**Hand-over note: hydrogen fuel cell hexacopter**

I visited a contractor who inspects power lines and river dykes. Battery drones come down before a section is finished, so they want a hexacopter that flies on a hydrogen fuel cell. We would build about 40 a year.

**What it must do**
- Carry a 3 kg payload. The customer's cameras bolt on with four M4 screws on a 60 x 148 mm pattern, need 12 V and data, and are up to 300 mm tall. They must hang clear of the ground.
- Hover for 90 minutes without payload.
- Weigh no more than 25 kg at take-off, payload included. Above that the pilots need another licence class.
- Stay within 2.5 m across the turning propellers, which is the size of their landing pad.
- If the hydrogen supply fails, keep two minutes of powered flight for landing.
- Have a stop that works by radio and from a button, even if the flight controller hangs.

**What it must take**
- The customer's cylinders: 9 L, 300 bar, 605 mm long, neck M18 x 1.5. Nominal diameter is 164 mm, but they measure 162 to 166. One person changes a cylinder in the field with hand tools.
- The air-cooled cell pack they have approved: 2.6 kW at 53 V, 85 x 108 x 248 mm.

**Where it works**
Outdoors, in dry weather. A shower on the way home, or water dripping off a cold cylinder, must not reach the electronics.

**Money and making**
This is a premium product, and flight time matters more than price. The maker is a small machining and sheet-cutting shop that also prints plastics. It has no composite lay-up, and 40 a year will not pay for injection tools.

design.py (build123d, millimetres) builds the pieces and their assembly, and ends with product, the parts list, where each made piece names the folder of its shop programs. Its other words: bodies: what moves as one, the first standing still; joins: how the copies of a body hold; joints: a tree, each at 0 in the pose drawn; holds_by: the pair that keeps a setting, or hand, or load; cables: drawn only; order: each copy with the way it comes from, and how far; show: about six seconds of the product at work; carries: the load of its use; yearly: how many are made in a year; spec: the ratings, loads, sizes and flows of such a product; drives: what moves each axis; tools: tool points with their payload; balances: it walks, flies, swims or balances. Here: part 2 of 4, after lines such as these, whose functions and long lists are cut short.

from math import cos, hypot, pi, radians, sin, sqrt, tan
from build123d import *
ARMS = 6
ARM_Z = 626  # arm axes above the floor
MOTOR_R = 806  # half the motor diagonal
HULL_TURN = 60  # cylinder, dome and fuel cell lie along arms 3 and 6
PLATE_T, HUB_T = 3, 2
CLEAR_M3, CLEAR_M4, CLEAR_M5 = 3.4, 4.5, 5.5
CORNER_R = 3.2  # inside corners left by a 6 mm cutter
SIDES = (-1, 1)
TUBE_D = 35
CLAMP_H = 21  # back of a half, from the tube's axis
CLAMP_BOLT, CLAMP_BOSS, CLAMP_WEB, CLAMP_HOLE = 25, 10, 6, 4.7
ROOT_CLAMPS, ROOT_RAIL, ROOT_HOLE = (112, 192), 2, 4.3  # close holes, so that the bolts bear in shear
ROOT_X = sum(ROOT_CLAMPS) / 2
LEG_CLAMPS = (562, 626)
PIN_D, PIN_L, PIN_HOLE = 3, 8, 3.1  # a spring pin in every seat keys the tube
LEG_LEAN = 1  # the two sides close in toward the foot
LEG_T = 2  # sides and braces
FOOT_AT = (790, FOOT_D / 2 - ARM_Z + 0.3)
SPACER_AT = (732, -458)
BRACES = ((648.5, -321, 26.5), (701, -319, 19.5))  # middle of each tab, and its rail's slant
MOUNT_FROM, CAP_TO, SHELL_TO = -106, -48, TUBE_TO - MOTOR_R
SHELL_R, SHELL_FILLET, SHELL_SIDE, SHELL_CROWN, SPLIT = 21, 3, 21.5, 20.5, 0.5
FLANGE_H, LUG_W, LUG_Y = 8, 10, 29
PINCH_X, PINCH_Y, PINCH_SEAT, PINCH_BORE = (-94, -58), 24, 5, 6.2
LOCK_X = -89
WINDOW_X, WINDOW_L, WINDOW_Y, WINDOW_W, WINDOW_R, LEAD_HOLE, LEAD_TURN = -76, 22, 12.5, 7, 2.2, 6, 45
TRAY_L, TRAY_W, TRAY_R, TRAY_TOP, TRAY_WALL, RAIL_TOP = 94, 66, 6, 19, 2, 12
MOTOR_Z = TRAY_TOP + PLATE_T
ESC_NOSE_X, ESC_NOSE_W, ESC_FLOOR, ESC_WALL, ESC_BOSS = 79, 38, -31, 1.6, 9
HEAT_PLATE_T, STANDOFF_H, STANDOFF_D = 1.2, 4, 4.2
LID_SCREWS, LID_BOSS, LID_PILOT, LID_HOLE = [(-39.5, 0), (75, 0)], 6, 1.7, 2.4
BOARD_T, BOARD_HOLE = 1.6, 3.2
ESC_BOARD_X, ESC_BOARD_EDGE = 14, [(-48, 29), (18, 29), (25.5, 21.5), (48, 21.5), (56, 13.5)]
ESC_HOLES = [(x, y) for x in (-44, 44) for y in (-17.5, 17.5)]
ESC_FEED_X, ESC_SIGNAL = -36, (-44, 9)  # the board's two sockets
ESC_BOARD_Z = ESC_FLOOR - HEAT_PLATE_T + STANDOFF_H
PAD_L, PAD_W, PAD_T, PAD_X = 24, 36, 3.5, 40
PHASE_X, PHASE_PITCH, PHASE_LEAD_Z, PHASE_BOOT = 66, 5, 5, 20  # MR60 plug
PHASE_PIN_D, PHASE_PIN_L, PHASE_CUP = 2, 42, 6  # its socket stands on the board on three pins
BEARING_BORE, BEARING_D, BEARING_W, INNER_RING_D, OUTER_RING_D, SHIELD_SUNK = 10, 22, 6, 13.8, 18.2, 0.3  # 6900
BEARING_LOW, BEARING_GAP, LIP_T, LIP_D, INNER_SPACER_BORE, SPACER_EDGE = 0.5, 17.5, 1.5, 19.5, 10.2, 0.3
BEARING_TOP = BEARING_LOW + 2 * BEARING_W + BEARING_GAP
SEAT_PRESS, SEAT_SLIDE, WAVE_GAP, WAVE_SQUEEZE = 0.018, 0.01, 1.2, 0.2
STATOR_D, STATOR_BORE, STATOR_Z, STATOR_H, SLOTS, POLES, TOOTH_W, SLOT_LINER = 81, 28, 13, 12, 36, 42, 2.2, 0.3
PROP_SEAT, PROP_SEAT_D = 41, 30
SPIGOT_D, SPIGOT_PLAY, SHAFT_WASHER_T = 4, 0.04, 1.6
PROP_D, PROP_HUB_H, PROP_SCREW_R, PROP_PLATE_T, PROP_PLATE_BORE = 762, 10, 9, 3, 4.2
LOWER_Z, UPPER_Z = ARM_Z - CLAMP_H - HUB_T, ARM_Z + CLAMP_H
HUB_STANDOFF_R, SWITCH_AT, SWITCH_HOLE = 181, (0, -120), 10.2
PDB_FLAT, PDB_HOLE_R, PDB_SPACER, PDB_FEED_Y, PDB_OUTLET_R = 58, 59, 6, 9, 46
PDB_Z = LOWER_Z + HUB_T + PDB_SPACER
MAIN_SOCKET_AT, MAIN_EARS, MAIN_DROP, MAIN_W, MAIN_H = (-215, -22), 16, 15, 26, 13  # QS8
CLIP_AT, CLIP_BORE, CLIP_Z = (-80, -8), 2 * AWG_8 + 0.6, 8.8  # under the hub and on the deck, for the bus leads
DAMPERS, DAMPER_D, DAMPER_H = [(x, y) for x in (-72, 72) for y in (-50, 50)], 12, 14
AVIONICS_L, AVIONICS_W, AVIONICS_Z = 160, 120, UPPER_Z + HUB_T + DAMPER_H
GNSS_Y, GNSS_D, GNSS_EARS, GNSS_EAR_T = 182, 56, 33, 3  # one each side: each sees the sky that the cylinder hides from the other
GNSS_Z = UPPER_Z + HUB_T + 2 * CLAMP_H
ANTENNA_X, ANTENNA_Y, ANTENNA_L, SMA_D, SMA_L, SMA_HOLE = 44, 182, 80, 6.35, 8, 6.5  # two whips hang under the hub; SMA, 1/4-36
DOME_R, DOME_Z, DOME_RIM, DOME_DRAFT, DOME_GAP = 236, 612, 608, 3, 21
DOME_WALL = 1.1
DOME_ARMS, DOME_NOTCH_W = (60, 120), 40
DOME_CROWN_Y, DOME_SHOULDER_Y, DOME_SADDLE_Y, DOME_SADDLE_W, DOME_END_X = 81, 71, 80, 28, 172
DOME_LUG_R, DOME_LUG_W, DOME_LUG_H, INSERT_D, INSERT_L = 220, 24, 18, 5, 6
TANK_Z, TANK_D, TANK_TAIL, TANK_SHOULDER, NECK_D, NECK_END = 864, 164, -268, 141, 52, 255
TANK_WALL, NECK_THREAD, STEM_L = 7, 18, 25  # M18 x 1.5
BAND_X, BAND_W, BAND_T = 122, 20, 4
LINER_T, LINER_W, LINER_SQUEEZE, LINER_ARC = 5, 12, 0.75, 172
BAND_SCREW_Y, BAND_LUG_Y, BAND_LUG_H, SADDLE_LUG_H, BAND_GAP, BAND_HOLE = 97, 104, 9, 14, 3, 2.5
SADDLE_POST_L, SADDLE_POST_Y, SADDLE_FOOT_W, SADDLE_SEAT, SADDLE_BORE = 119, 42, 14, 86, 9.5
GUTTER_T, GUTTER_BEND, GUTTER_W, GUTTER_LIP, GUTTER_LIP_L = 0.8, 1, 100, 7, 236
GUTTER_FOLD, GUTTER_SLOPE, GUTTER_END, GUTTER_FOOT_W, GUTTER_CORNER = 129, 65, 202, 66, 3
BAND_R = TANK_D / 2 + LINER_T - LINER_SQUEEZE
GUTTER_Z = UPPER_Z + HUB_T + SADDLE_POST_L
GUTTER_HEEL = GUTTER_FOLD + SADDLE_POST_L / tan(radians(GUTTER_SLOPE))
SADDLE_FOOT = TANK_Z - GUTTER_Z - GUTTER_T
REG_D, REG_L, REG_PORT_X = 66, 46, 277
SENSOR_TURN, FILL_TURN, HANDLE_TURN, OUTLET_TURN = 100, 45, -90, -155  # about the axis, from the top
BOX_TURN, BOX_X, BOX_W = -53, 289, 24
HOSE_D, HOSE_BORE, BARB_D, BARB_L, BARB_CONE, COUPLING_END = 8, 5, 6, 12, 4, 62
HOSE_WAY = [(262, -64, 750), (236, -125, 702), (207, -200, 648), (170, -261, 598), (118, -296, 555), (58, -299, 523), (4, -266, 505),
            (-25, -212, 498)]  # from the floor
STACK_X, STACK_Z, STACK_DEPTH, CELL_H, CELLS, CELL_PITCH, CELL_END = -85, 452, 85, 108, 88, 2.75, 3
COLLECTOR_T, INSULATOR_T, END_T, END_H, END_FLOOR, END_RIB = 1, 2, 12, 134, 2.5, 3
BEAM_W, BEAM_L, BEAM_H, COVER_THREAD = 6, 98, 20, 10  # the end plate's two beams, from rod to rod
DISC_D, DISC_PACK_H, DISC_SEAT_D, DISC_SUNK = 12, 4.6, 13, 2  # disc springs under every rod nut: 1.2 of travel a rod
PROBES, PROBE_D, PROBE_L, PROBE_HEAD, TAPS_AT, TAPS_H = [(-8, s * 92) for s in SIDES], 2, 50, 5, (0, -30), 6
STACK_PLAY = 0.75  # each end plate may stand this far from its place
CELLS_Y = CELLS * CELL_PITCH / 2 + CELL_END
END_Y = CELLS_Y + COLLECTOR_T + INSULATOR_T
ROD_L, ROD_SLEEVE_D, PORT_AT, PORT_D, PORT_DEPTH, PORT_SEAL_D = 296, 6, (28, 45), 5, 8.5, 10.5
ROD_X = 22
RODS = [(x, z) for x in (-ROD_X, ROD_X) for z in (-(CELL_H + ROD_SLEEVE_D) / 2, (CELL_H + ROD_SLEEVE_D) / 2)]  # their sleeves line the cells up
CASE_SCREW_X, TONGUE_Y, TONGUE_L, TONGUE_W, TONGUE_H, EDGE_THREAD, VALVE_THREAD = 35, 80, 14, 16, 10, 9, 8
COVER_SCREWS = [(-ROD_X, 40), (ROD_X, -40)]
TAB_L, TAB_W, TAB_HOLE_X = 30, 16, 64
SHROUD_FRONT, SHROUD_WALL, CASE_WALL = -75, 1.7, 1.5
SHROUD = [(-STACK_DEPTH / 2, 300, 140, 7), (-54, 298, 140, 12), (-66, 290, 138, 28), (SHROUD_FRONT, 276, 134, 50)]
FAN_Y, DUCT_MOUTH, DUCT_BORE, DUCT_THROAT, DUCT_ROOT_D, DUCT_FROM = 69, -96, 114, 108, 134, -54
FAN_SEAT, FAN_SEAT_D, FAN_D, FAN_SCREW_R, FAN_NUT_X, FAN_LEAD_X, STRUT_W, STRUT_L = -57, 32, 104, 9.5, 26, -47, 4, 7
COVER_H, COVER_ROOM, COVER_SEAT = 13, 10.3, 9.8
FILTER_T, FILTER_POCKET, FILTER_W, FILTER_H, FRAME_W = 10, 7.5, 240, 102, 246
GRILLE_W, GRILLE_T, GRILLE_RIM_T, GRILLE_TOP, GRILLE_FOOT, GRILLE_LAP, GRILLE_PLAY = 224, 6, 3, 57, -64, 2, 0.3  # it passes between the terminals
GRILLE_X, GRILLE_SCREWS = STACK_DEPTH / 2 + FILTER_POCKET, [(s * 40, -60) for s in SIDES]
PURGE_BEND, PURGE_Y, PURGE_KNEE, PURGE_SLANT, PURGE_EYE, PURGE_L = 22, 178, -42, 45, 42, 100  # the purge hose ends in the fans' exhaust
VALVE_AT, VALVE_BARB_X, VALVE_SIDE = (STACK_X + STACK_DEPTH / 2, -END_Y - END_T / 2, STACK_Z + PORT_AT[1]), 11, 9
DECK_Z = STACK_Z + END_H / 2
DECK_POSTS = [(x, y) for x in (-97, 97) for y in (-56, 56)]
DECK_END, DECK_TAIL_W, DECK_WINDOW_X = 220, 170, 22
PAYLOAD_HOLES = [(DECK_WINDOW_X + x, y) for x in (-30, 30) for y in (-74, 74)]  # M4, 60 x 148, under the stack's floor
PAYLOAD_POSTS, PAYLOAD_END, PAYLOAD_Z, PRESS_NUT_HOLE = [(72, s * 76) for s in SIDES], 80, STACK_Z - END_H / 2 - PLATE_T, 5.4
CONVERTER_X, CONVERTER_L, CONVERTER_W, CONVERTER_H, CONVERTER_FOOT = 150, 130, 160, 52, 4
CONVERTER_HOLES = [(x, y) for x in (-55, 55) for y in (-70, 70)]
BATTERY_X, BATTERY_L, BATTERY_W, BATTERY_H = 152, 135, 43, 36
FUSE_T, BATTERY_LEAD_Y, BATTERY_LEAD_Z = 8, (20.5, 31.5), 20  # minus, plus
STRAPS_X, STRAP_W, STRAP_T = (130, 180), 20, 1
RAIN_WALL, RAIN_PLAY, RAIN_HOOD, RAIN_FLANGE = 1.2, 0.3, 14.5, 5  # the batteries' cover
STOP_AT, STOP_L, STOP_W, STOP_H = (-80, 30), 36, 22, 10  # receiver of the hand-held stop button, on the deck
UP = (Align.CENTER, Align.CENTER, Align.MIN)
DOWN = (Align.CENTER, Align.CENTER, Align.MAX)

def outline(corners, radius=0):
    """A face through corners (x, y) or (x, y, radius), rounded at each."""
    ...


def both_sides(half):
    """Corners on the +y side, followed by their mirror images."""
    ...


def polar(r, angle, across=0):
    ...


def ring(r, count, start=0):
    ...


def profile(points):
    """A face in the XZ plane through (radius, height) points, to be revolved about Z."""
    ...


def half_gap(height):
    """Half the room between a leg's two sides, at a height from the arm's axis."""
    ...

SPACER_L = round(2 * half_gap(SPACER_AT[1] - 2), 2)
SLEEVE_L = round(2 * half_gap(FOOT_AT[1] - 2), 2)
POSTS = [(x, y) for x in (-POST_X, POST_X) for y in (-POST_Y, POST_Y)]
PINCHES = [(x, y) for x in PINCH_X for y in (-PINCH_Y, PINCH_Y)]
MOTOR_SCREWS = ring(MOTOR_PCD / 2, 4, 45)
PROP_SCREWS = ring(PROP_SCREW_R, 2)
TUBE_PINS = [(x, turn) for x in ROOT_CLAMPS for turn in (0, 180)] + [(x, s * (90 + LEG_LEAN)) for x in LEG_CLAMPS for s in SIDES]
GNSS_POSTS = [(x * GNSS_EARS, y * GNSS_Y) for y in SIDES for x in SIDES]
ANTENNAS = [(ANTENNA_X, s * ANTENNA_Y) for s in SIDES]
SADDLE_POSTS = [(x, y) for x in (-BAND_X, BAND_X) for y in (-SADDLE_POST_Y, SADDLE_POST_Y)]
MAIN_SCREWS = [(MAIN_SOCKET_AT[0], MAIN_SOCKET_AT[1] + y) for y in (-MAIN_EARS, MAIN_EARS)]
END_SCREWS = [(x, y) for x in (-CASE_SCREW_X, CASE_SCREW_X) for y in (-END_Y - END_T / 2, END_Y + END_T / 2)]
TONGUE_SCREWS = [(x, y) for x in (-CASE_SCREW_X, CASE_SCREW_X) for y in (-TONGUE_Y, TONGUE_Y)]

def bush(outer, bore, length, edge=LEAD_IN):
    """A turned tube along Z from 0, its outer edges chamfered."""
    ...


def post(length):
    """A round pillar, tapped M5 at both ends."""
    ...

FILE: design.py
def make_flight_controller():
    with BuildPart() as unit:
        with BuildSketch():
            RectangleRounded(94, 44, 4)
        extrude(amount=17)
        with Locations((0, 0, 17)):
            Box(38, 38, 14, align=UP)
        chamfer(unit.edges().group_by(Axis.Z)[-1], 2)
        with Locations([(x, 0, 17) for x in (-35, 26, 35)]), GridLocations(0, 13, 1, 3):  # JST-GH sockets
            Box(5, 10, 4, align=DOWN, mode=Mode.SUBTRACT)
    return unit.part


def make_telemetry_radio():
    with BuildPart() as unit:
        Box(54, 28, 12, align=UP)
        with Locations((27, 0, 6)):  # socket for the antenna's lead
            Cylinder(SMA_D / 2, SMA_L, rotation=(0, 90, 0), align=UP)
    return unit.part


def make_receiver():
    with BuildPart() as unit:
        with BuildSketch():
            RectangleRounded(46, 26, 3)
        extrude(amount=13)
    return unit.part


def make_gnss_receiver():
    """Its two ears fix the compass's heading."""
    with BuildPart() as unit:
        revolve(Plane.XZ * outline([(0, 0), (GNSS_D / 2, 0), (GNSS_D / 2, 16, 7), (0, 16)]), Axis.Z)
        with BuildSketch():
            SlotCenterToCenter(2 * GNSS_EARS, 9)
        extrude(amount=GNSS_EAR_T)
        with GridLocations(2 * GNSS_EARS, 0, 2, 1):
            Hole(CLEAR_M3 / 2)
    return unit.part


def make_antenna():
    with BuildPart() as whip:
        revolve(profile([(0, SMA_L), (SMA_D / 2, SMA_L), (SMA_D / 2, 0), (5, 0), (5, -14), (3.5, 1 - ANTENNA_L), (2.5, -ANTENNA_L), (0, -ANTENNA_L)]), Axis.Z)
    return whip.part


def make_stop_receiver():
    with BuildPart() as unit:
        Box(STOP_L, STOP_W, STOP_H, align=UP)
    return unit.part


def make_arming_switch():
    with BuildPart() as switch:
        Cylinder(7, 14, align=UP)
        Cylinder(5, 10, align=DOWN)  # M10 x 0.75 neck
        Cylinder(3, 14, align=DOWN)
        with Locations((0, 0, 19)), GridLocations(4, 0, 2, 1):
            Box(2, 0.6, 5, align=DOWN)
    return switch.part


# ================================================================ dome
def dome_section(r, rim=DOME_RIM):
    """A ball of radius r that runs out in a cone of the forming tool's draft, down to rim; heights from the ball's middle."""
    x, z = polar(r, DOME_DRAFT)
    low = rim - DOME_Z
    foot = x + (z - low) * tan(radians(DOME_DRAFT))
    with BuildSketch(mode=Mode.PRIVATE) as section:
        with BuildLine():
            Polyline((0, r), (0, low), (foot, low), (x, z))
            RadiusArc((x, z), (0, r), -r)
        make_face()
    return Plane.XZ * section.face()


def dome_opening():
    """Seen from above: the room for the cylinder and its two saddles."""
    near, far = BAND_X - DOME_SADDLE_W / 2, BAND_X + DOME_SADDLE_W / 2
    half = [(DOME_END_X + 12, 0), (DOME_END_X - 12, 42, 40), (far, 58, 3), (far, DOME_SADDLE_Y, 4.5), (near, DOME_SADDLE_Y, 4.5),
            (near - 5, DOME_SHOULDER_Y, 6), (55, DOME_CROWN_Y, 400)]
    return outline(half + [(-c[0], *c[1:]) for c in reversed(half)])


def make_dome_half():
    with BuildPart() as dome:
        revolve(dome_section(DOME_R), Axis.Z, 180)
        revolve(dome_section(DOME_R - DOME_WALL), Axis.Z, 180, mode=Mode.SUBTRACT)
        split(bisect_by=Plane.XZ.offset(-DOME_GAP), keep=Keep.BOTTOM)
        extrude(dome_opening(), amount=DOME_R, mode=Mode.SUBTRACT)
        for arm in DOME_ARMS:
            with BuildSketch(Plane(origin=(0, 0, ARM_Z - DOME_Z), x_dir=polar(1, arm + 90), z_dir=polar(1, arm))):
                with Locations((0, -DOME_NOTCH_W / 2)):
                    SlotCenterToCenter(DOME_NOTCH_W, DOME_NOTCH_W, rotation=90)
            extrude(amount=DOME_R + 10, mode=Mode.SUBTRACT)
    return dome.part


def make_dome_lug():
    """Glued inside the dome's rim; it stands on an ear of the lower plate."""
    floor = LOWER_Z + HUB_T
    side = outline([(DOME_LUG_R - 7, 0), (DOME_R, 0), (DOME_R, DOME_LUG_H), (DOME_LUG_R + 6, DOME_LUG_H), (DOME_LUG_R + 3, 10), (DOME_LUG_R - 7, 10)])
    with BuildPart() as lug:
        extrude(Plane.XZ.shift_origin((0, 0, floor - DOME_Z)) * side, amount=DOME_LUG_W / 2, both=True)
        revolve(Rot(0, 0, 180) * dome_section(DOME_R - DOME_WALL - 0.05, floor), Axis.Z, mode=Mode.INTERSECT)
        with Locations((DOME_LUG_R, 0, floor - DOME_Z)):
            Cylinder(INSERT_D / 2, INSERT_L + 2.5, align=UP, mode=Mode.SUBTRACT)
    return lug.part


# ================================================================ cylinder, bands and regulator
def make_cylinder():
    r, neck, inner, port = TANK_D / 2, NECK_D / 2, TANK_D / 2 - TANK_WALL, NECK_THREAD / 2
    throat, blend = TANK_SHOULDER + sqrt(r ** 2 - neck ** 2), TANK_SHOULDER + sqrt(inner ** 2 - port ** 2)
    with BuildPart() as tank:
        with BuildSketch() as section:
            with BuildLine():
                RadiusArc((TANK_TAIL - r, 0), (TANK_TAIL, r), r)
                Line((TANK_TAIL, r), (TANK_SHOULDER, r))
                RadiusArc((TANK_SHOULDER, r), (throat, neck), r)
                Polyline((throat, neck), (NECK_END, neck), (NECK_END, port), (blend, port))
                RadiusArc((blend, port), (TANK_SHOULDER, inner), -inner)
                Line((TANK_SHOULDER, inner), (TANK_TAIL, inner))
                RadiusArc((TANK_TAIL, inner), (TANK_TAIL - inner, 0), -inner)
                Line((TANK_TAIL - inner, 0), (TANK_TAIL - r, 0))
            make_face()
            fillet(section.vertices().filter_by(lambda v: abs(v.X - throat) < 0.01), 14)
        revolve(axis=Axis.X)
    return tank.part


def make_band():
    """Lying flat: x across the cylinder, y up."""
    with BuildPart() as band:
        with BuildSketch() as side:
            Circle(BAND_R + BAND_T)
            Rectangle(2 * BAND_LUG_Y, 2 * BAND_LUG_H)
            fillet(side.vertices().filter_by(lambda v: abs(abs(v.Y) - BAND_LUG_H) < 0.01 and abs(v.X) < BAND_SCREW_Y), CORNER_R)
            Circle(BAND_R, mode=Mode.SUBTRACT)
            with Locations((0, BAND_GAP / 2)):
                Rectangle(3 * TANK_D, TANK_D, align=(Align.CENTER, Align.MIN), mode=Mode.INTERSECT)
        extrude(amount=BAND_W / 2, both=True)
        with Locations(Plane.XZ), GridLocations(2 * BAND_SCREW_Y, 0, 2, 1):
            Hole(CLEAR_M5 / 2)
        with Locations(Plane.XZ):
            Hole(BAND_HOLE / 2)
    return band.part


def make_saddle():
    """Lying flat: x across the cylinder, y up."""
    foot = SADDLE_FOOT_W / 2
    with BuildPart() as saddle:
        with BuildSketch() as side:
            Circle(BAND_R + BAND_T)
            add(outline([(-BAND_LUG_Y, 0), (BAND_LUG_Y, 0), (BAND_LUG_Y, -SADDLE_LUG_H, 2), (60, -60), (-60, -60), (-BAND_LUG_Y, -SADDLE_LUG_H, 2)]))
            with GridLocations(2 * SADDLE_POST_Y, 0, 2, 1):  # the gutter drains between the two feet
                add(outline([(-foot, 0), (foot, 0), (foot, -SADDLE_FOOT, 1), (-foot, -SADDLE_FOOT, 1)]))
            on_ring = lambda v: abs(hypot(v.X, v.Y) - BAND_R - BAND_T) < 0.01 and v.Y < -SADDLE_LUG_H
            fillet(side.vertices().filter_by(on_ring), 6)
            Circle(BAND_R, mode=Mode.SUBTRACT)
            with Locations((0, -BAND_GAP / 2)):
                Rectangle(3 * TANK_D, TANK_D, align=(Align.CENTER, Align.MAX), mode=Mode.INTERSECT)
        extrude(amount=BAND_W / 2, both=True)
        with Locations(Plane.XZ), GridLocations(2 * BAND_SCREW_Y, 0, 2, 1):
            Hole(5 / 2)
        with Locations(Plane.XZ), GridLocations(2 * SADDLE_POST_Y, 0, 2, 1):
            Hole(CLEAR_M5 / 2)
            Cylinder(SADDLE_BORE / 2, SADDLE_SEAT, align=UP, mode=Mode.SUBTRACT)
    return saddle.part


def make_gutter():
    """A trough on the saddle posts, whose ends slope down to the hub's rim under the gap in the dome. The slopes stay the posts lengthwise,
    are their shear webs crosswise, and carry what drips off the cylinder past the avionics. z = 0 is the posts' top."""
    t, inner, outer, side = GUTTER_T, GUTTER_BEND, GUTTER_BEND + GUTTER_T, GUTTER_W / 2
    lean, low = t * tan(radians(GUTTER_SLOPE / 2)), -SADDLE_POST_L
    both_ends = lambda half: outline(half + [(-c[0], *c[1:]) for c in reversed(half)])
    along = both_ends([(GUTTER_FOLD, 0, inner), (GUTTER_HEEL, low, outer), (GUTTER_END, low), (GUTTER_END, low + t),
                       (GUTTER_HEEL + lean, low + t, inner), (GUTTER_FOLD + lean, t, outer)])
    plan = both_ends(both_sides([(GUTTER_FOLD + lean, side), (GUTTER_HEEL, GUTTER_FOOT_W / 2), (GUTTER_END, GUTTER_FOOT_W / 2, GUTTER_CORNER)]))
    across = both_ends([(side + outer, 0, outer), (side + outer, GUTTER_LIP), (side + inner, GUTTER_LIP), (side + inner, t, inner)])
    with BuildPart() as gutter:
        extrude(Plane.XZ * along, amount=GUTTER_W, both=True)
        extrude(plan, amount=2 * SADDLE_POST_L, both=True, mode=Mode.INTERSECT)
        extrude(Plane.YZ * across, amount=GUTTER_LIP_L / 2, both=True)
        with Locations(SADDLE_POSTS):
            Hole(CLEAR_M5 / 2)
        with GridLocations(2 * ROOT_CLAMPS[1], 2 * CLAMP_BOLT, 2, 2):
            Hole(CLAMP_HOLE / 2)
    return gutter.part


def make_liner():
    with BuildPart() as liner:
        with BuildSketch(Plane.XZ):
            with Locations((BAND_R - LINER_T / 2, 0)):
                Rectangle(LINER_T, LINER_W)
        revolve(axis=Axis.Z, revolution_arc=LINER_ARC)
    return liner.part


def port(turn, x=REG_PORT_X):
    """A place on the cylinder's axis whose z points out through one of the regulator's ports."""
    return Pos(x, 0, 0) * Rot(-turn, 0, 0)


def make_regulator():
    r, back, front = REG_D / 2, NECK_END, NECK_END + REG_L
    side = [(back - STEM_L, 0), (back - STEM_L, NECK_THREAD / 2), (back, NECK_THREAD / 2), (back, 28), (back + 5, 28), (back + 5, r, 1.5),
            (front, r, 4), (front, 26), (front + 28, 26, 1), (front + 28, 23), (front + 38, 23), (front + 46, 13), (front + 46, 5),
            (front + 58, 5, 1), (front + 58, 0)]
    with BuildPart() as body:
        revolve(outline(side), Axis.X)
        with BuildSketch(Plane.YZ.offset(front + 46)):  # the adjuster's lock nut
            RegularPolygon(9, 6)
        extrude(amount=6)
        for turn, size, reach in ((SENSOR_TURN, 10, 42), (FILL_TURN, 10, 45), (HANDLE_TURN, 9, 46), (OUTLET_TURN, 9, 38)):
            with BuildSketch(Plane(port(turn))):
                RegularPolygon(size, 6)
            extrude(amount=reach)
        with Locations(port(SENSOR_TURN)):  # pressure transducer
            Cylinder(8, 84, align=UP)
        with Locations(port(FILL_TURN)):
            Cylinder(7, 57, align=UP)
        with Locations(port(HANDLE_TURN)):  # the shut-off's spindle
            Cylinder(2.5, 55, align=UP)
        with Locations(port(0, front - 8)):  # temperature probe
            Cylinder(4, r + 3, align=UP)
        with Locations(port(OUTLET_TURN)):
            Cylinder(2, 40, align=UP, mode=Mode.SUBTRACT)
        with Locations((REG_PORT_X + 2, 0, 0)):
            Cylinder(2.5, 60, rotation=(0, -90, 0), align=UP, mode=Mode.SUBTRACT)
    return body.part


def make_transducer_boot():
    with BuildPart() as boot:
        revolve(profile([(0, 84), (8, 84), (8, 91), (6, 93), (4, 106), (0, 106)]), Axis.Z)
    return boot.part


def make_fill_cap():
    with BuildPart() as cap:
        revolve(Plane.XZ * outline([(0, 57), (7, 57), (7, 50), (12, 50, 1), (12, 60, 3), (0, 60)]), Axis.Z)
    return cap.part


def make_shutoff_handle():
    with BuildPart() as handle:
        revolve(Plane.XZ * outline([(0, 55), (2.5, 55), (2.5, 46), (7, 46, 1), (7, 56, 3), (4.5, 62, 3), (5.5, 76, 3), (0, 76)]), Axis.Z)
    return handle.part


def make_junction_box():
    with BuildPart() as box:
        with Locations((0, 0, REG_D / 2)):
            Box(BOX_W, BOX_W, 15, align=UP)
        fillet(box.edges().filter_by(Axis.Z), 2)
    return box.part


def barb(start):
    """Radii and heights of a hose tail: a neck for the clip, then a cone that stretches the hose."""
    neck, ridge = HOSE_BORE / 2, start + BARB_L - BARB_CONE
    return [(neck, start), (neck, ridge), (BARB_D / 2, ridge), (neck - 0.2, start + BARB_L)]


def make_hose_coupling():
    with BuildPart() as coupling:
        revolve(profile([(2, 38), (9, 38), (9, 54), (6, 58), (6, COUPLING_END), *barb(COUPLING_END), (1.75, COUPLING_END + BARB_L)]), Axis.Z)
    return coupling.part


def make_hose_clip():
    """A single-ear clamp as crimped; z = 0 is the hose's end."""
    r = HOSE_D / 2 - 0.25
    with BuildPart() as clip:
        with BuildSketch(Plane.XY.offset(1.5)):
            Circle(r + 0.5)
            with Locations((r + 1, 0)):
                Rectangle(2.5, 3)
            Circle(r, mode=Mode.SUBTRACT)
        extrude(amount=5)
    return clip.part


def make_hose():
    outlet = Pos(0, 0, TANK_Z) * port(OUTLET_TURN)
    start, leave = [(outlet * Pos(0, 0, z)).position for z in (COUPLING_END, COUPLING_END + BARB_L + 2)]
    end = Vector(VALVE_AT) + Vector(VALVE_BARB_X, -VALVE_SIDE, 0)
    arrive = end - Vector(0, BARB_L + 2, 0)
    with BuildPart() as hose:
        with BuildLine() as way:
            Line(start, leave)
            Spline(leave, *HOSE_WAY, arrive, tangents=(leave - start, end - arrive), tangent_scalars=(1, 1))
            Line(arrive, end)
        with BuildSketch(Plane(start, z_dir=leave - start)):
            Circle(HOSE_D / 2)
            Circle(HOSE_BORE / 2, mode=Mode.SUBTRACT)
        sweep(path=way.wire())
    return hose.part


def purge_line(along):
    """A place on the purge hose's last straight, from the stack's middle; z points along the hose."""
    way = Vector(*polar(1, 180 + PURGE_SLANT))
    return Plane(Vector(PURGE_KNEE, PURGE_Y, -PORT_AT[1]) + way * along, x_dir=(0, 0, 1), z_dir=way)


def make_purge_hose():
    x, z = STACK_DEPTH / 2 + VALVE_BARB_X, -PORT_AT[1]
    start = (x, VALVE_SIDE - VALVE_AT[1], z)
    with BuildPart() as hose:
        with BuildLine() as way:
            FilletPolyline(start, (x, PURGE_Y, z), purge_line(0).origin, purge_line(PURGE_L).origin, radius=PURGE_BEND)
        with BuildSketch(Plane(start, z_dir=(0, 1, 0))):
            Circle(HOSE_D / 2)
            Circle(HOSE_BORE / 2, mode=Mode.SUBTRACT)
        sweep(path=way.wire())
    return hose.part


# ================================================================ fuel cell
def make_cell_pack():
    """88 cells between coated titanium plates. Air crosses along x; hydrogen enters and leaves by two manifolds along y,
    whose own gaskets seal on the collectors."""
    with BuildPart() as pack:
        Box(STACK_DEPTH, 2 * CELLS_Y, CELL_H)
        with BuildSketch(Plane.YZ):
            with GridLocations(CELL_PITCH, 0, CELLS, 1):
                Rectangle(1.2, 2 * PORT_AT[1] - 12)
        extrude(amount=STACK_DEPTH / 2, both=True, mode=Mode.SUBTRACT)
        with Locations((PORT_AT[0], 0, PORT_AT[1]), (PORT_AT[0], 0, -PORT_AT[1])):
            Cylinder(PORT_D / 2, 2 * CELLS_Y, rotation=(90, 0, 0), mode=Mode.SUBTRACT)
        with Locations((PORT_AT[0], 0, 0)), GridLocations(0, 10 * CELL_PITCH, 1, 7):
            Box(4, 0.8, 2 * PORT_AT[1], mode=Mode.SUBTRACT)
        with Locations([(*p, CELL_H / 2) for p in PROBES]):  # a thermistor's well ahead of each fan
            Cylinder(PROBE_D / 2 + 0.05, PROBE_L + 1, align=DOWN, mode=Mode.SUBTRACT)
        with Locations((*TAPS_AT, CELL_H / 2)):  # socket of the cell voltage taps
            Box(8, 16, TAPS_H, align=UP)
    return pack.part


def make_stack_thermistor():
    with BuildPart() as probe:
        Cylinder(PROBE_D / 2, PROBE_L, align=DOWN)
        Cylinder(4, PROBE_HEAD, align=UP)
    return probe.part


def make_collector():
    x, y, tab = STACK_DEPTH / 2, CELL_H / 2, TAB_W / 2
    with BuildPart() as plate:
        extrude(outline(both_sides([(-x, y, 2), (x, y, 2), (x, tab, 2), (x + TAB_L, tab, 4)])), amount=COLLECTOR_T)
        with Locations(PORT_AT):
            Hole(PORT_D / 2)
        with Locations((TAB_HOLE_X, 0)):
            Hole(CLEAR_M5 / 2)
    return plate.part


def make_insulator():
    with BuildPart() as plate:
        with BuildSketch():
            RectangleRounded(STACK_DEPTH, CELL_H, 2)
        extrude(amount=INSULATOR_T)
        with Locations(PORT_AT):  # groove for the port's O-ring
            Hole(PORT_SEAL_D / 2)
    return plate.part


def make_end_plate():
    """Its face toward the cells is z = 0; y is up. Each tie rod is drawn to 1.6 kN, which puts 0.7 MPa on the cells."""
    rim, end, top, pad = STACK_DEPTH / 2 - END_RIB, END_H / 2 - END_RIB, BEAM_L / 2, ROD_X - DISC_SEAT_D / 2 - 1
    near, far = ROD_X - BEAM_W / 2, ROD_X + BEAM_W / 2
    middle = [(near, top - 6), (pad, top + 3), (pad, end)]
    with BuildPart() as plate:
        Box(STACK_DEPTH, END_H, END_T, align=UP)
        with BuildSketch():
            with GridLocations(2 * ROD_X, 0, 2, 1):
                SlotOverall(BEAM_L, BEAM_W, rotation=90)
        extrude(amount=BEAM_H)
        with BuildSketch(Plane.XY.offset(END_FLOOR)):
            add(outline(both_sides(middle + [(-x, y) for x, y in reversed(middle)]), 4.5))
            for side, reach in ((-1, top), (1, PORT_AT[1] - 7)):
                add(outline([(side * far, -top), (side * rim, -top), (side * rim, reach), (side * far, reach)], 4.5))
        extrude(amount=END_T - END_FLOOR, mode=Mode.SUBTRACT)
        with Locations([(*p, END_T) for p in RODS]):
            CounterBoreHole(CLEAR_M4 / 2, DISC_SEAT_D / 2, DISC_SUNK)
        with Locations([(*p, BEAM_H) for p in COVER_SCREWS]):
            CounterBoreHole(2.5 / 2, 3 / 2, COVER_THREAD, COVER_THREAD + 2)
        with Locations(PORT_AT):
            Cylinder(PORT_D / 2, PORT_DEPTH, align=UP, mode=Mode.SUBTRACT)
        with Locations(Location((STACK_DEPTH / 2, PORT_AT[1], END_T / 2), (0, 90, 0))):  # M5 port for the valve
            Cylinder(5 / 2, VALVE_THREAD, align=DOWN, mode=Mode.SUBTRACT)
            Cylinder(4.2 / 2, STACK_DEPTH / 2 - PORT_AT[0], align=DOWN, mode=Mode.SUBTRACT)
        for side in (1, -1):
            with Locations([Location((s * CASE_SCREW_X, side * END_H / 2, END_T / 2), (-90 * side, 0, 0)) for s in (1, -1)]):
                Cylinder(4 / 2, EDGE_THREAD, align=DOWN, mode=Mode.SUBTRACT)
                Cylinder(3.3 / 2, EDGE_THREAD + 3, align=DOWN, mode=Mode.SUBTRACT)
    return plate.part


def make_disc_springs():
    """A hardened washer, then two nests of three discs, rim to rim, at their working height."""
    bore, r, washer, cone = 2.1, DISC_D / 2, 0.8, 0.1
    with BuildPart() as pack:
        revolve(profile([(bore, 0), (4.5, 0), (4.5, washer), (r, washer + cone), (r, DISC_PACK_H - cone), (3.5, DISC_PACK_H), (bore, DISC_PACK_H)]), Axis.Z)
    return pack.part


def make_rod_sleeve():
    return bush(ROD_SLEEVE_D, 4.2, 2 * END_Y - 1, 0.2)


def make_gas_valve():
    """Screwed into an end plate along -x; its barb points to -y."""
    tail = revolve(profile([(0, VALVE_SIDE), *barb(VALVE_SIDE), (0, VALVE_SIDE + BARB_L)]), Axis.Z)
    with BuildPart() as valve:
        Box(20, 2 * VALVE_SIDE - 4, 16, align=(Align.MIN, Align.CENTER, Align.CENTER))
        with Locations(Rot(0, 90, 0)):
            Cylinder(2.5, 6, align=DOWN)
            with Locations((0, 0, 20)):  # coil
                Cylinder(8, 22, align=UP)
        with Locations(Location((VALVE_BARB_X, 0, 0), (90, 0, 0))):
            Cylinder(4.5, VALVE_SIDE, align=UP)
            add(tail)
            Cylinder(1.5, VALVE_SIDE + BARB_L, align=UP, mode=Mode.SUBTRACT)
        with Locations(Location((VALVE_BARB_X + 2, 0, 0), (0, 90, 0))):
            Cylinder(1.6, VALVE_BARB_X + 9, align=DOWN, mode=Mode.SUBTRACT)
    return valve.part


def tongues(way):
    """Four lugs that reach between the cells and the deck or floor, each with a hole for an insert. way: 1 from the back, -1 from the front."""
    with BuildPart() as lug:
        for side in (1, -1):
            with Locations([Location((way * CASE_SCREW_X, y, side * END_H / 2), (90 - 90 * side, 0, 0)) for y in (-TONGUE_Y, TONGUE_Y)]):
                with Locations((way * 2, 0, 0)):
                    Box(TONGUE_L + 2, TONGUE_W, TONGUE_H, align=DOWN)
                Cylinder(INSERT_D / 2, INSERT_L + 2.5, align=DOWN, mode=Mode.SUBTRACT)
    return lug.part


def make_fan_shroud():
    back, _, height, _ = SHROUD[0]
    outside = [Plane.YZ.offset(x) * RectangleRounded(w, h, r) for x, w, h, r in SHROUD]
    inside = [Plane.YZ.offset(x + (CASE_WALL if k else -CASE_WALL)) * RectangleRounded(w - 2 * SHROUD_WALL, h - 2 * SHROUD_WALL, r)
              for k, (x, w, h, r) in enumerate(SHROUD)]
    mouth, throat = DUCT_BORE / 2, DUCT_THROAT / 2
    duct = outline([(DUCT_MOUTH, mouth), (DUCT_MOUTH, mouth + CASE_WALL + 0.4), (SHROUD_FRONT - 6, mouth + 3, 12), (SHROUD_FRONT, DUCT_ROOT_D / 2 - 3),
                    (SHROUD_FRONT + CASE_WALL, DUCT_ROOT_D / 2 - 3), (SHROUD_FRONT + CASE_WALL, throat + CASE_WALL), (DUCT_FROM, throat + CASE_WALL),
                    (DUCT_FROM, throat), (SHROUD_FRONT - 4, throat, 30)])
    lugs_ = tongues(-1)
    with BuildPart() as shroud:
        loft(outside)
        loft(inside, mode=Mode.SUBTRACT)
        with BuildSketch(Plane.YZ.offset(back)):  # open toward the cells
            RectangleRounded(2 * CELLS_Y, CELL_H - 4, 4)
        extrude(amount=-CASE_WALL, mode=Mode.SUBTRACT)
        for y in (-FAN_Y, FAN_Y):
            with Locations((SHROUD_FRONT, y, 0)):
                Cylinder(throat + 1, 10, rotation=(0, 90, 0), mode=Mode.SUBTRACT)
            revolve(Pos(0, y, 0) * duct, Axis((0, y, 0), (1, 0, 0)))
            with BuildSketch(Plane.YZ.offset(DUCT_FROM)):  # four struts
                with Locations((y, 0)):
                    Rectangle(DUCT_THROAT + 1, STRUT_W)
                    Rectangle(STRUT_W, DUCT_THROAT + 1)
                    Circle(FAN_SEAT_D / 2)
                    Circle(FAN_SEAT_D / 2 - 1.6, mode=Mode.SUBTRACT)
            extrude(amount=-STRUT_L)
            with BuildSketch(Plane.YZ.offset(FAN_SEAT)):  # the fan's seat
                with Locations((y, 0)):
                    Circle(FAN_SEAT_D / 2)
                    Circle(3, mode=Mode.SUBTRACT)
                    with PolarLocations(FAN_SCREW_R, 2, start_angle=45):
                        Circle(CLEAR_M3 / 2, mode=Mode.SUBTRACT)
            extrude(amount=DUCT_FROM - FAN_SEAT)
            with Locations((FAN_LEAD_X, y, height / 2)):  # way out for the fan's lead
                Cylinder(2, 8, mode=Mode.SUBTRACT)
        with BuildSketch(purge_line(PURGE_EYE)):  # eye for the purge hose
            SlotCenterPoint((0, -2), (0, 0), HOSE_D + 4)
            Circle(HOSE_D / 2 + 0.1, mode=Mode.SUBTRACT)
        extrude(amount=3, both=True)
        add(lugs_)
    return shroud.part


def make_fan_motor():
    with BuildPart() as motor:
        Cylinder(14, 8, align=UP)
        Cylinder(11.5, 20, align=UP)
        with Locations(ring(FAN_SCREW_R, 2, 45)):
            Cylinder(1.5, 6.5, align=UP, mode=Mode.SUBTRACT)
        Cylinder(2, 20, align=UP, mode=Mode.SUBTRACT)
    return motor.part


def make_fan_impeller():
    """Turning anticlockwise seen from the nut, it draws air through the cells and out of the duct."""
    vane = lambda r, chord, pitch: Plane(origin=(r, 0, 16), x_dir=(0, *polar(1, -pitch)), z_dir=(1, 0, 0)) * Wire.make_rect(chord, 1.2)
    blade = Solid.make_loft([vane(15, 15, 50), vane(FAN_D / 2 - 2.5, 30, 24)], ruled=True)
    with BuildPart() as impeller:
        revolve(profile([(0, 1), (1.97, 1), (1.97, 20.05), (13, 20.05), (13, 9), (18, 9), (18, 23), (13, FAN_NUT_X), (2.5, FAN_NUT_X),
                         (2.5, FAN_NUT_X + 5.5), (0, FAN_NUT_X + 5.5)]), Axis.Z)
        with PolarLocations(0, 7):
            add(blade)
    return impeller.part


def make_side_cover():
    with BuildPart() as cover:
        with BuildSketch():
            RectangleRounded(STACK_DEPTH - 1, END_H + 2 * PLATE_T - 1, 7)
        extrude(amount=COVER_H)
        chamfer(cover.edges().group_by(Axis.Z)[-1], 2)
        with BuildSketch():
            RectangleRounded(STACK_DEPTH - 1 - 2 * CASE_WALL, END_H - 1, 5)
        extrude(amount=COVER_ROOM, mode=Mode.SUBTRACT)
        with BuildSketch(Plane.XY.offset(COVER_H)):  # sunk panel
            RectangleRounded(STACK_DEPTH - 14, END_H - 10, 4)
        extrude(amount=-1.5, mode=Mode.SUBTRACT)
        with Locations(COVER_SCREWS):
            with Locations((0, 0, BEAM_H - END_T)):
                Cylinder(5, 3, align=UP)
            Hole(CLEAR_M3 / 2)
            with Locations((0, 0, COVER_SEAT)):
                Cylinder(3.2, COVER_H, align=UP, mode=Mode.SUBTRACT)
    return cover.part


def make_filter_frame():
    """It stays on the stack; the foam lies in its open pocket."""
    front, lugs_ = STACK_DEPTH / 2, tongues(1)
    slot, roof = GRILLE_X + GRILLE_RIM_T + GRILLE_PLAY, GRILLE_TOP + GRILLE_PLAY
    hook = [(front, roof), (slot, roof), (slot, GRILLE_TOP - GRILLE_LAP), (slot + 2, GRILLE_TOP - GRILLE_LAP), (slot + 2, roof + 2), (front, roof + 2)]
    with BuildPart() as frame:
        with BuildSketch(Plane.YZ.offset(front)):
            Rectangle(FRAME_W, END_H)
        extrude(amount=2)
        with BuildSketch(Plane.YZ.offset(front)):
            RectangleRounded(FILTER_W + 4, FILTER_H + 4, 6)
        extrude(amount=FILTER_POCKET)
        with BuildSketch(Plane.YZ.offset(front)):
            RectangleRounded(FILTER_W, FILTER_H, 4)
        extrude(amount=FILTER_POCKET, mode=Mode.SUBTRACT)
        extrude(Plane.XZ * outline(hook), amount=TONGUE_Y, both=True)  # over the grille's top edge
        with Locations(Plane.YZ.offset(GRILLE_X)), Locations(GRILLE_SCREWS):
            Cylinder(INSERT_D, INSERT_L + 4.5, align=DOWN)
            Cylinder(INSERT_D / 2, INSERT_L + 2.5, align=DOWN, mode=Mode.SUBTRACT)
        add(lugs_)
    return frame.part


def make_filter_grille():
    """Lying flat, y up. With its two screws out it drops from under the frame's hook and comes forward, and the foam can be pulled out."""
    with BuildPart() as grille:
        with BuildSketch():
            with Locations((0, (GRILLE_TOP + GRILLE_FOOT) / 2)):
                RectangleRounded(GRILLE_W, GRILLE_TOP - GRILLE_FOOT, 4)
        extrude(amount=GRILLE_RIM_T)
        with BuildSketch():
            RectangleRounded(GRILLE_W - 6, FILTER_H + 1, 2)
        extrude(amount=GRILLE_T)
        with BuildSketch():
            with HexLocations(11, 11, 4):
                RegularPolygon(10.3, 6, major_radius=False)
        extrude(amount=GRILLE_T, mode=Mode.SUBTRACT)
        with Locations(GRILLE_SCREWS):
            Hole(CLEAR_M4 / 2)
    return grille.part


def make_air_filter():
    """Open-cell foam at its free thickness; the grille squeezes it against the cells, so that no air passes it by."""
    with BuildPart() as foam:
        with BuildSketch():
            RectangleRounded(FILTER_W, FILTER_H, 4)
        extrude(amount=FILTER_T)
    return foam.part

def make_stack_floor():
    """It runs on to two posts as the payload's plate, so that a payload hangs below the air inlet and all leads."""
    x, side, tail = STACK_DEPTH / 2, END_Y + END_T - STACK_PLAY, DECK_TAIL_W / 2
    with BuildPart() as floor:
        with BuildSketch():
            add(outline(both_sides([(-x, side, 2), (x, side, 2), (x, tail, 12), (PAYLOAD_END - STACK_X, tail, 8)])))
            with Locations(END_SCREWS):
                SlotCenterToCenter(2 * STACK_PLAY, CLEAR_M4, rotation=90, mode=Mode.SUBTRACT)
            with Locations((DECK_WINDOW_X - STACK_X, 0)):  # way for the payload's lead
                RectangleRounded(84, 100, 12, mode=Mode.SUBTRACT)
        extrude(amount=PLATE_T)
        with Locations(TONGUE_SCREWS):
            Hole(CLEAR_M4 / 2)
        with Locations((-STACK_X, 0)):
            with Locations(PAYLOAD_POSTS):
                Hole(CLEAR_M5 / 2)
            with Locations(PAYLOAD_HOLES):
                Hole(PRESS_NUT_HOLE / 2)
    return floor.part


def make_payload_post():
    return post(END_H)


def make_power_deck():
    front, back, side, tail = STACK_X - STACK_DEPTH / 2, STACK_X + STACK_DEPTH / 2, END_Y + END_T - STACK_PLAY, DECK_TAIL_W / 2
    with BuildPart() as deck:
        with BuildSketch():
            add(outline(both_sides([(front, side, 2), (back + 4, side, 6), (back + 24, tail, 20), (DECK_END, tail, 10)])))
            with Locations((DECK_WINDOW_X, 0)):  # cable way
                RectangleRounded(92, 124, 10, mode=Mode.SUBTRACT)
            with Locations((BATTERY_X, 0)):
                RectangleRounded(90, 56, 10, mode=Mode.SUBTRACT)
            with Locations([(STACK_X + x, y) for x, y in [*PROBES, TAPS_AT]]):  # for the stack's sensor leads and their plugs
                SlotOverall(18, 9, rotation=90, mode=Mode.SUBTRACT)
            with Locations([(x, y) for x in STRAPS_X for y in (-BATTERY_W - 2, BATTERY_W + 2)]):
                SlotOverall(STRAP_W + 5, 4, mode=Mode.SUBTRACT)
            with Locations([(STACK_X + x, y) for x, y in END_SCREWS]):
                SlotCenterToCenter(2 * STACK_PLAY, CLEAR_M4, rotation=90, mode=Mode.SUBTRACT)
        extrude(amount=PLATE_T)
        with Locations(DECK_POSTS + PAYLOAD_POSTS):
            Hole(CLEAR_M5 / 2)
        with Locations([(STACK_X + x, y) for x, y in TONGUE_SCREWS] + [(CONVERTER_X + x, y) for x, y in CONVERTER_HOLES]):
            Hole(CLEAR_M4 / 2)
    return deck.part


def make_converter():
    """Hybrid converter and fuel cell controller, hanging by four feet; its sockets face -x."""
    with BuildPart() as unit:
        with BuildSketch(Plane.XY.offset(-CONVERTER_FOOT)):
            RectangleRounded(CONVERTER_L, CONVERTER_W, 6)
        extrude(amount=-CONVERTER_H)
        with Locations((0, 0, -CONVERTER_FOOT - CONVERTER_H)), GridLocations(0, 10, 1, 14):  # fins
            Box(CONVERTER_L, 7, 12, align=UP, mode=Mode.SUBTRACT)
        with Locations((-CONVERTER_L / 2, 0, -26)), GridLocations(0, 26, 1, 5):
            Box(8, 22, 20)
        with Locations((-CONVERTER_L / 2, 0, -40)):  # the payload's outlet: 12 V and data
            Box(8, 16, 6)
        with Locations(CONVERTER_HOLES):
            Cylinder(5, CONVERTER_FOOT, align=DOWN)
            Cylinder(2, 10, align=DOWN, mode=Mode.SUBTRACT)
    return unit.part


def make_battery():
    with BuildPart() as pack:
        Box(BATTERY_L, BATTERY_W, BATTERY_H, align=UP)
        fillet(pack.edges().filter_by(Axis.X), 3)
    return pack.part


def make_battery_fuse():
    """On the end of a pack, straight on its plus tab."""
    with BuildPart() as fuse:
        Box(FUSE_T, 14, 30, align=(Align.MAX, Align.CENTER, Align.CENTER))
    return fuse.part


def make_strap():
    with BuildPart() as strap:
        with BuildSketch(Plane.YZ):
            with Locations((0, (BATTERY_H - PLATE_T) / 2)):
                RectangleRounded(2 * (BATTERY_W + STRAP_T), BATTERY_H + PLATE_T + 2 * STRAP_T, STRAP_T)
                Rectangle(2 * BATTERY_W, BATTERY_H + PLATE_T, mode=Mode.SUBTRACT)
        extrude(amount=STRAP_W / 2, both=True)
    return strap.part


def make_battery_cover():
    """It drops over packs and straps. Its front is open for the leads, and its flanges close the straps' slots in the deck."""
    side, top = BATTERY_W + STRAP_T + RAIN_PLAY, BATTERY_H + STRAP_T + RAIN_PLAY
    length, from_front = BATTERY_L + RAIN_HOOD + RAIN_PLAY, (Align.MIN, Align.CENTER, Align.MIN)
    with BuildPart() as cover:
        with Locations((-BATTERY_L / 2 - RAIN_HOOD, 0, 0)):
            Box(length + RAIN_WALL, 2 * (side + RAIN_WALL), top + RAIN_WALL, align=from_front)
            Box(length, 2 * (side + RAIN_FLANGE), RAIN_WALL, align=from_front)
            Box(length, 2 * side, top, align=from_front, mode=Mode.SUBTRACT)
    return cover.part


def make_cable_lug():
    with BuildPart() as lug:
        with BuildSketch():
            SlotCenterPoint((5, 0), (0, 0), 10)
        extrude(amount=1.5)
        with Locations((11, 0, 4)):
            Cylinder(4, 12, rotation=(0, 90, 0), align=UP)
        Hole(5.3 / 2)
    return lug.part


def make_terminal_boot():
    """Slides over lug, screw and tab, which stand at up to 84 V with no load; it grips the lug's barrel."""
    with BuildPart() as boot:
        extrude(Plane.XZ * outline([(-19, -2.5), (-10, -2.5), (-10, -10.5), (16.5, -10.5, 2), (16.5, 9.5, 2), (-19, 9.5)]), amount=TAB_W / 2 + 1.5, both=True)
        extrude(Plane.XZ * outline([(-19, -9.5), (15.5, -9.5, 1), (15.5, 8.5, 1), (-19, 8.5)]), amount=TAB_W / 2 + 0.5, both=True, mode=Mode.SUBTRACT)
        with Locations(Location((16.5, 0, 4), (0, 90, 0))):
            Cylinder(5, 6.5, align=UP)
            Cylinder(3.65, 14, mode=Mode.SUBTRACT)
    return boot.part


# ================================================================ standard parts
def socket_screw(d, length, head, head_h, key, button):
    r = head / 2
    top = [(r, 0.15 * head_h), (r * 0.9, 0.4 * head_h), (r * 0.68, 0.75 * head_h), (r * 0.41, head_h)] if button else [(r, 0.9 * head_h), (0.9 * r, head_h)]
    with BuildPart() as screw:
        revolve(profile([(0, -length), (0.38 * d, -length), (d / 2, 0.12 * d - length), (d / 2, 0), (r, 0), *top, (0, head_h)]), Axis.Z)
        with BuildSketch(Plane.XY.offset(head_h)):
            RegularPolygon(key / 2, 6, major_radius=False)
        extrude(amount=-0.55 * head_h, mode=Mode.SUBTRACT)
    return screw.part


def make_cap_screw(d, length):
    return socket_screw(d, length, {3: 5.5, 4: 7, 5: 8.5}[d], d, {3: 2.5, 4: 3, 5: 4}[d], False)  # ISO 4762


def make_button_screw(d, length):
    return socket_screw(d, length, 1.9 * d, 0.55 * d, {3: 2, 4: 2.5, 5: 3}[d], True)  # ISO 7380


def make_flanged_screw(d, length):
    plain = make_button_screw(d, length)
    with BuildPart() as screw:  # ISO 7380-2
        add(plain)
        Cylinder(1.175 * d, 0.2 * d, align=UP)
    return screw.part


def make_spring_pin():
    return bush(PIN_D + 0.04, 1.8, PIN_L, 0.3)  # ISO 8752, as driven in


def make_press_nut():
    with BuildPart() as nut:
        revolve(profile([(2, -0.9), (PRESS_NUT_HOLE / 2, -0.9), (PRESS_NUT_HOLE / 2, 0), (3.95, 0), (3.95, 2), (2, 2)]), Axis.Z)
    return nut.part


def make_tapping_screw():
    with BuildPart() as screw:  # 2.2 x 6.5
        revolve(profile([(0, -6.5), (0.2, -6.5), (1.1, -4.75), (1.1, 0), (2.1, 0), (2.1, 1.05), (1.4, 1.8), (0, 1.8)]), Axis.Z)
    return screw.part


def hexagon(flats, height, bore):
    with BuildPart() as bar:
        with BuildSketch():
            RegularPolygon(flats / 2, 6, major_radius=False)
            Circle(bore / 2, mode=Mode.SUBTRACT)
        extrude(amount=height)
    return bar.part


def make_lock_nut(d):
    flats, body, height = {3: (5.5, 2.4, 4), 4: (7, 3.2, 5), 5: (8, 4.7, 6.2)}[d]  # ISO 10511
    with BuildPart() as nut:
        add(hexagon(flats, body, d))
        revolve(profile([(d / 2, body), (0.47 * flats, body), (0.4 * flats, height), (d / 2, height)]), Axis.Z)
    return nut.part


def make_dome_nut():
    with BuildPart() as nut:  # DIN 1587 M5
        add(hexagon(8, 4, 5))
        revolve(Plane.XZ * outline([(2.5, 4), (3.75, 4), (3.75, 10, 3.7), (0, 10), (0, 7.5), (2.5, 7.5)]), Axis.Z)
    return nut.part


def make_ring(bore, outside, height, z=0):
    with BuildPart() as part:
        revolve(profile([(bore / 2, z), (outside / 2, z), (outside / 2, z + height), (bore / 2, z + height)]), Axis.Z)
    return part.part


def make_outer_ring():
    """A 6900 bearing's outer ring, with its balls and shields."""
    face, shield = OUTER_RING_D / 2, INNER_RING_D / 2 + 0.07
    half = [(BEARING_D / 2, 0), (face, 0), (face, SHIELD_SUNK), (shield, SHIELD_SUNK)]
    with BuildPart() as part:
        revolve(profile(half + [(r, BEARING_W - z) for r, z in reversed(half)]), Axis.Z)
    return part.part


def make_tie_rod():
    with BuildPart() as rod:
        Cylinder(2, ROD_L, align=DOWN)
    return rod.part


def make_o_ring():
    with BuildPart() as seal:
        Torus(3.75, 1.25)
    return seal.part


# ================================================================ places
ARM = [Rot(0, 0, -k * 360 / ARMS) * Pos(0, 0, ARM_Z) for k in range(ARMS)]
POD = Pos(MOTOR_R, 0, 0)
MOTOR = POD * Pos(0, 0, MOTOR_Z)
HULL = Rot(0, 0, HULL_TURN)
TANK = Pos(0, 0, TANK_Z)
STACK = Pos(STACK_X, 0, STACK_Z)
FLIP = Rot(180, 0, 0)
ENDS = [STACK * Rot(-90 * s, 0, 0) for s in SIDES]  # z points out of the stack
FANS = [STACK * Pos(FAN_SEAT, s * FAN_Y, 0) * Rot(0, -90, 0) for s in SIDES]
BANDS = [Location(Plane((s * BAND_X, 0, TANK_Z), x_dir=(0, 1, 0), z_dir=(1, 0, 0))) for s in SIDES]
LOWER_TOP, UPPER_TOP, DECK_TOP, TRAY_Z = LOWER_Z + HUB_T, UPPER_Z + HUB_T, DECK_Z + PLATE_T, AVIONICS_Z + HUB_T
FEED = POD * Pos(ESC_BOARD_X + ESC_FEED_X, 0, ESC_BOARD_Z + BOARD_T + 16) * Rot(0, -90, 0)  # mouth of the controller's XT60
GRILLE = STACK * Location(Plane.YZ.offset(GRILLE_X))


def at(points, z, turn=Location()):
    return [Pos(*p, z) * turn for p in points]


def leaning(side):
    return Rot(-side * LEG_LEAN, 0, 0)


def across_leg(x, y, side, out):
    """A place on the line through both sides of a leg at (x, y) of their outline, out from a side's inner face; z points outward."""
    z = y * cos(radians(LEG_LEAN)) - CLAMP_H * sin(radians(LEG_LEAN))
    return Pos(x, side * (half_gap(z) + out), z) * Rot(-90 * side, 0, 0)


def mid_leg(x, y, length=0):
    return Pos(x, -length / 2, across_leg(x, y, 1, 0).position.Z) * Rot(-90, 0, 0)


LEG_BOLTS = [(x, y) for x in LEG_CLAMPS for y in (-CLAMP_BOLT, CLAMP_BOLT)]
SEATED = LEG_T + 0.03
ESC_SCREWS = [(MOTOR_R + ESC_BOARD_X + x, y) for x, y in ESC_HOLES]
VALVES = [STACK * turn * STACK.inverse() * Pos(*VALVE_AT) for turn in (Location(), FLIP)]  # supply, purge
GUTTER_ARMS, GUTTER_BOLTS = (2, 5), (2, 3)  # the root bolts that also hold the gutter's feet
TONGUE_PLACES = [STACK * turn * Pos(*p, END_H / 2) for turn in (Location(), FLIP) for p in TONGUE_SCREWS]

ON_ARM = {  # in each arm's own frame
    "Arm tube": [Location()],
    "Root clamp": [Pos(ROOT_X, 0, 0) * turn for turn in (FLIP, Location())],
    "Clamp half": [Pos(x, 0, 0) * leaning(s) * Rot(-90 * s, 0, 180 * (s < 0)) for s in SIDES for x in LEG_CLAMPS],
    "Clamp pin": [Pos(x, 0, 0) * Rot(-turn, 0, 0) * Pos(0, 0, CLAMP_H + HUB_T * (x in ROOT_CLAMPS) - PIN_L) for x, turn in TUBE_PINS],
    "Clamp bolt": [Pos(x, y, CLAMP_H + HUB_T) for x in ROOT_CLAMPS for y in (-CLAMP_BOLT, CLAMP_BOLT)] + [across_leg(*p, 1, SEATED) for p in LEG_BOLTS],
    "Clamp nut": [Pos(x, y, -CLAMP_H - HUB_T) * FLIP for x in ROOT_CLAMPS for y in (-CLAMP_BOLT, CLAMP_BOLT)] + [across_leg(*p, -1, SEATED) for p in LEG_BOLTS],
    "Leg plate": [leaning(s) * Pos(0, s * CLAMP_H + LEG_T * (s > 0), 0) * Rot(90, 0, 0) for s in SIDES],
    "Leg brace": [Pos(mid_leg(x, y).position) * Rot(0, -90 - slant, 0) * Pos(0, 0, -LEG_T / 2) for x, y, slant in BRACES],
    "Leg spacer": [mid_leg(*SPACER_AT, SPACER_L)],
    "Spacer screw": [across_leg(*SPACER_AT, s, SEATED) for s in SIDES],
    "Foot": [mid_leg(*FOOT_AT)],
    "Foot sleeve": [mid_leg(*FOOT_AT, SLEEVE_L)],
    "Foot bolt": [across_leg(*FOOT_AT, 1, SEATED)],
    "Foot nut": [across_leg(*FOOT_AT, -1, SEATED)],
    "Orange mount": [POD], "Black mount": [POD], "Orange cap": [POD], "Black cap": [POD],
    "Pinch screw": [POD * p for p in at(PINCHES, PINCH_SEAT)],
    "Lock screw": [POD * Pos(LOCK_X, 0, SHELL_CROWN)],
    "Motor plate": [POD * Pos(0, 0, TRAY_TOP)],
    "Plate screw": [POD * p for p in at(POSTS, MOTOR_Z)],
    "Motor screw": [POD * p for p in at(MOTOR_SCREWS, TRAY_TOP, FLIP)],
    "Motor base": [MOTOR],
    "Stator core": [MOTOR * Pos(0, 0, STATOR_Z)],
    "Stator winding": [MOTOR * Pos(0, 0, STATOR_Z)],
    "Outer ring": [MOTOR * Pos(0, 0, z) for z in (BEARING_LOW, BEARING_TOP - BEARING_W)],
    "Wave washer": [MOTOR * Pos(0, 0, BEARING_LOW + BEARING_W)],
    "Outer spacer": [MOTOR * Pos(0, 0, BEARING_LOW + BEARING_W + WAVE_GAP)],
    "Controller housing": [POD],
    "Feed grommet": [POD * Pos(ESC_BOARD_X + ESC_FEED_X, 0, -FLANGE_H)],
    "Signal grommet": [POD * Pos(WINDOW_X, 0, 0) * Rot(-LEAD_TURN, 0, 0) * Pos(0, 0, TUBE_D / 2),
                       POD * Pos(SHELL_TO + 0.5, ESC_SIGNAL[1], ESC_BOARD_Z + 4) * Rot(0, -90, 0)],
    "Heat plate": [POD * Pos(0, 0, ESC_FLOOR - HEAT_PLATE_T)],
    "Board standoff": at(ESC_SCREWS, ESC_FLOOR - HEAT_PLATE_T),
    "Thermal pad": [POD * Pos(PAD_X, 0, ESC_FLOOR)],
    "Controller board": [POD * Pos(ESC_BOARD_X, 0, ESC_BOARD_Z)],
    "Board screw": at(ESC_SCREWS, ESC_BOARD_Z + BOARD_T),
    "Housing screw": [POD * p for p in at(POSTS, ESC_FLOOR - HEAT_PLATE_T, FLIP)],
    "Lid screw": [POD * p for p in at(LID_SCREWS, ESC_FLOOR - HEAT_PLATE_T, FLIP)],
    "Pod socket": [FEED], "Pod plug": [FEED],
    "Phase pin": [POD * Pos(PHASE_X, y, TRAY_TOP - PHASE_CUP - PHASE_PIN_L) for y in (-PHASE_PITCH, 0, PHASE_PITCH)],
    "Phase socket": [POD * Pos(PHASE_X, 0, TRAY_TOP)],
    "Phase plug": [POD * Pos(PHASE_X, 0, TRAY_TOP)],
    "Arm socket": [Pos(PDB_FLAT + 2, 0, PDB_Z + BOARD_T + 4 - ARM_Z)],
    "Arm plug": [Pos(PDB_FLAT + 2, 0, PDB_Z + BOARD_T + 4 - ARM_Z)],
}
ON_ROTOR = {  # in each rotor's own frame
    "Motor bell": [Location()],
    "Magnet ring": [Location()],
    "Motor shaft": [Location()],
    "Inner ring": [Pos(0, 0, z) for z in (BEARING_LOW, BEARING_TOP - BEARING_W)],
    "Inner spacer": [Pos(0, 0, BEARING_LOW + BEARING_W)],
    "Shaft washer": [Pos(0, 0, BEARING_LOW - SHAFT_WASHER_T)],
    "Shaft screw": [Pos(0, 0, BEARING_LOW - SHAFT_WASHER_T) * FLIP],
    "CW propeller": [Pos(0, 0, PROP_SEAT)], "CCW propeller": [Pos(0, 0, PROP_SEAT)],
    "Propeller plate": [Pos(0, 0, PROP_SEAT + PROP_HUB_H)],
    "Propeller screw": at(PROP_SCREWS, PROP_SEAT + PROP_HUB_H + PROP_PLATE_T),
}
ONLY_ON = {"Orange mount": (0, 1), "Orange cap": (0, 1), "Black mount": (2, 3, 4, 5), "Black cap": (2, 3, 4, 5),
           "CW propeller": (0, 2, 4), "CCW propeller": (1, 3, 5)}
IN_HULL = {  # x along the cylinder
    "Lower plate": [Pos(0, 0, LOWER_Z)],
    "Upper plate": [Pos(0, 0, UPPER_Z)],
    "Hub standoff": at(ring(HUB_STANDOFF_R, ARMS, 30), LOWER_TOP) + at(GNSS_POSTS, UPPER_TOP),
    "Hub screw": at(ring(HUB_STANDOFF_R, ARMS, 30), LOWER_Z, FLIP) + at(ring(HUB_STANDOFF_R, ARMS, 30), UPPER_TOP) + at(MAIN_SCREWS, LOWER_TOP)
    + at(GNSS_POSTS, UPPER_Z, FLIP) + at(GNSS_POSTS, GNSS_Z + GNSS_EAR_T),
    "Distribution board": [Pos(0, 0, PDB_Z)],
    "Board spacer": at(ring(PDB_HOLE_R, ARMS, 30), LOWER_TOP),
    "Board bolt": at(ring(PDB_HOLE_R, ARMS, 30), PDB_Z + BOARD_T),
    "Board nut": at(ring(PDB_HOLE_R, ARMS, 30), LOWER_Z, FLIP),
    "Main socket": [Pos(*MAIN_SOCKET_AT, LOWER_Z) * Rot(0, 0, 180)],
    "Main plug": [Pos(*MAIN_SOCKET_AT, LOWER_Z - MAIN_DROP) * Rot(0, 0, 180) * Pos(10, 0, 0)],
    "Arming switch": [Pos(*SWITCH_AT, LOWER_TOP)],
    "Switch nut": [Pos(*SWITCH_AT, LOWER_Z) * FLIP],
    "Damper": at(DAMPERS, UPPER_TOP),
    "Damper screw": at(DAMPERS, UPPER_Z, FLIP) + at(DAMPERS, TRAY_Z),
    "Avionics tray": [Pos(0, 0, AVIONICS_Z)],
    "Flight controller": [Pos(0, 0, TRAY_Z)],
    "Telemetry radio": [Pos(-14, 42, TRAY_Z)],
    "Receiver": [Pos(-14, -42, TRAY_Z)],
    "GNSS receiver": [Pos(0, s * GNSS_Y, GNSS_Z) for s in SIDES],
    "Antenna": at(ANTENNAS, LOWER_Z),
    "Antenna nut": at(ANTENNAS, LOWER_TOP),
    "Gutter": [Pos(0, 0, GUTTER_Z)],
    "Saddle post": at(SADDLE_POSTS, UPPER_TOP),
    "Hub pillar": at(SADDLE_POSTS, LOWER_TOP),
    "Pillar bolt": at(SADDLE_POSTS, LOWER_Z, FLIP),
    "Cable clip": [Pos(*CLIP_AT, LOWER_Z) * FLIP, Pos(*CLIP_AT, DECK_TOP)],
    "Deck post": at(DECK_POSTS, DECK_TOP),
    "Payload post": at(PAYLOAD_POSTS, PAYLOAD_Z + PLATE_T),
    "Payload nut": at(PAYLOAD_HOLES, PAYLOAD_Z + PLATE_T),
    "Post screw": at(DECK_POSTS, DECK_Z, FLIP) + at(DECK_POSTS, LOWER_TOP) + at(PAYLOAD_POSTS, DECK_TOP) + at(PAYLOAD_POSTS, PAYLOAD_Z, FLIP),
    "Dome half": [Pos(0, 0, DOME_Z) * Rot(0, 0, a) for a in (0, 180)],
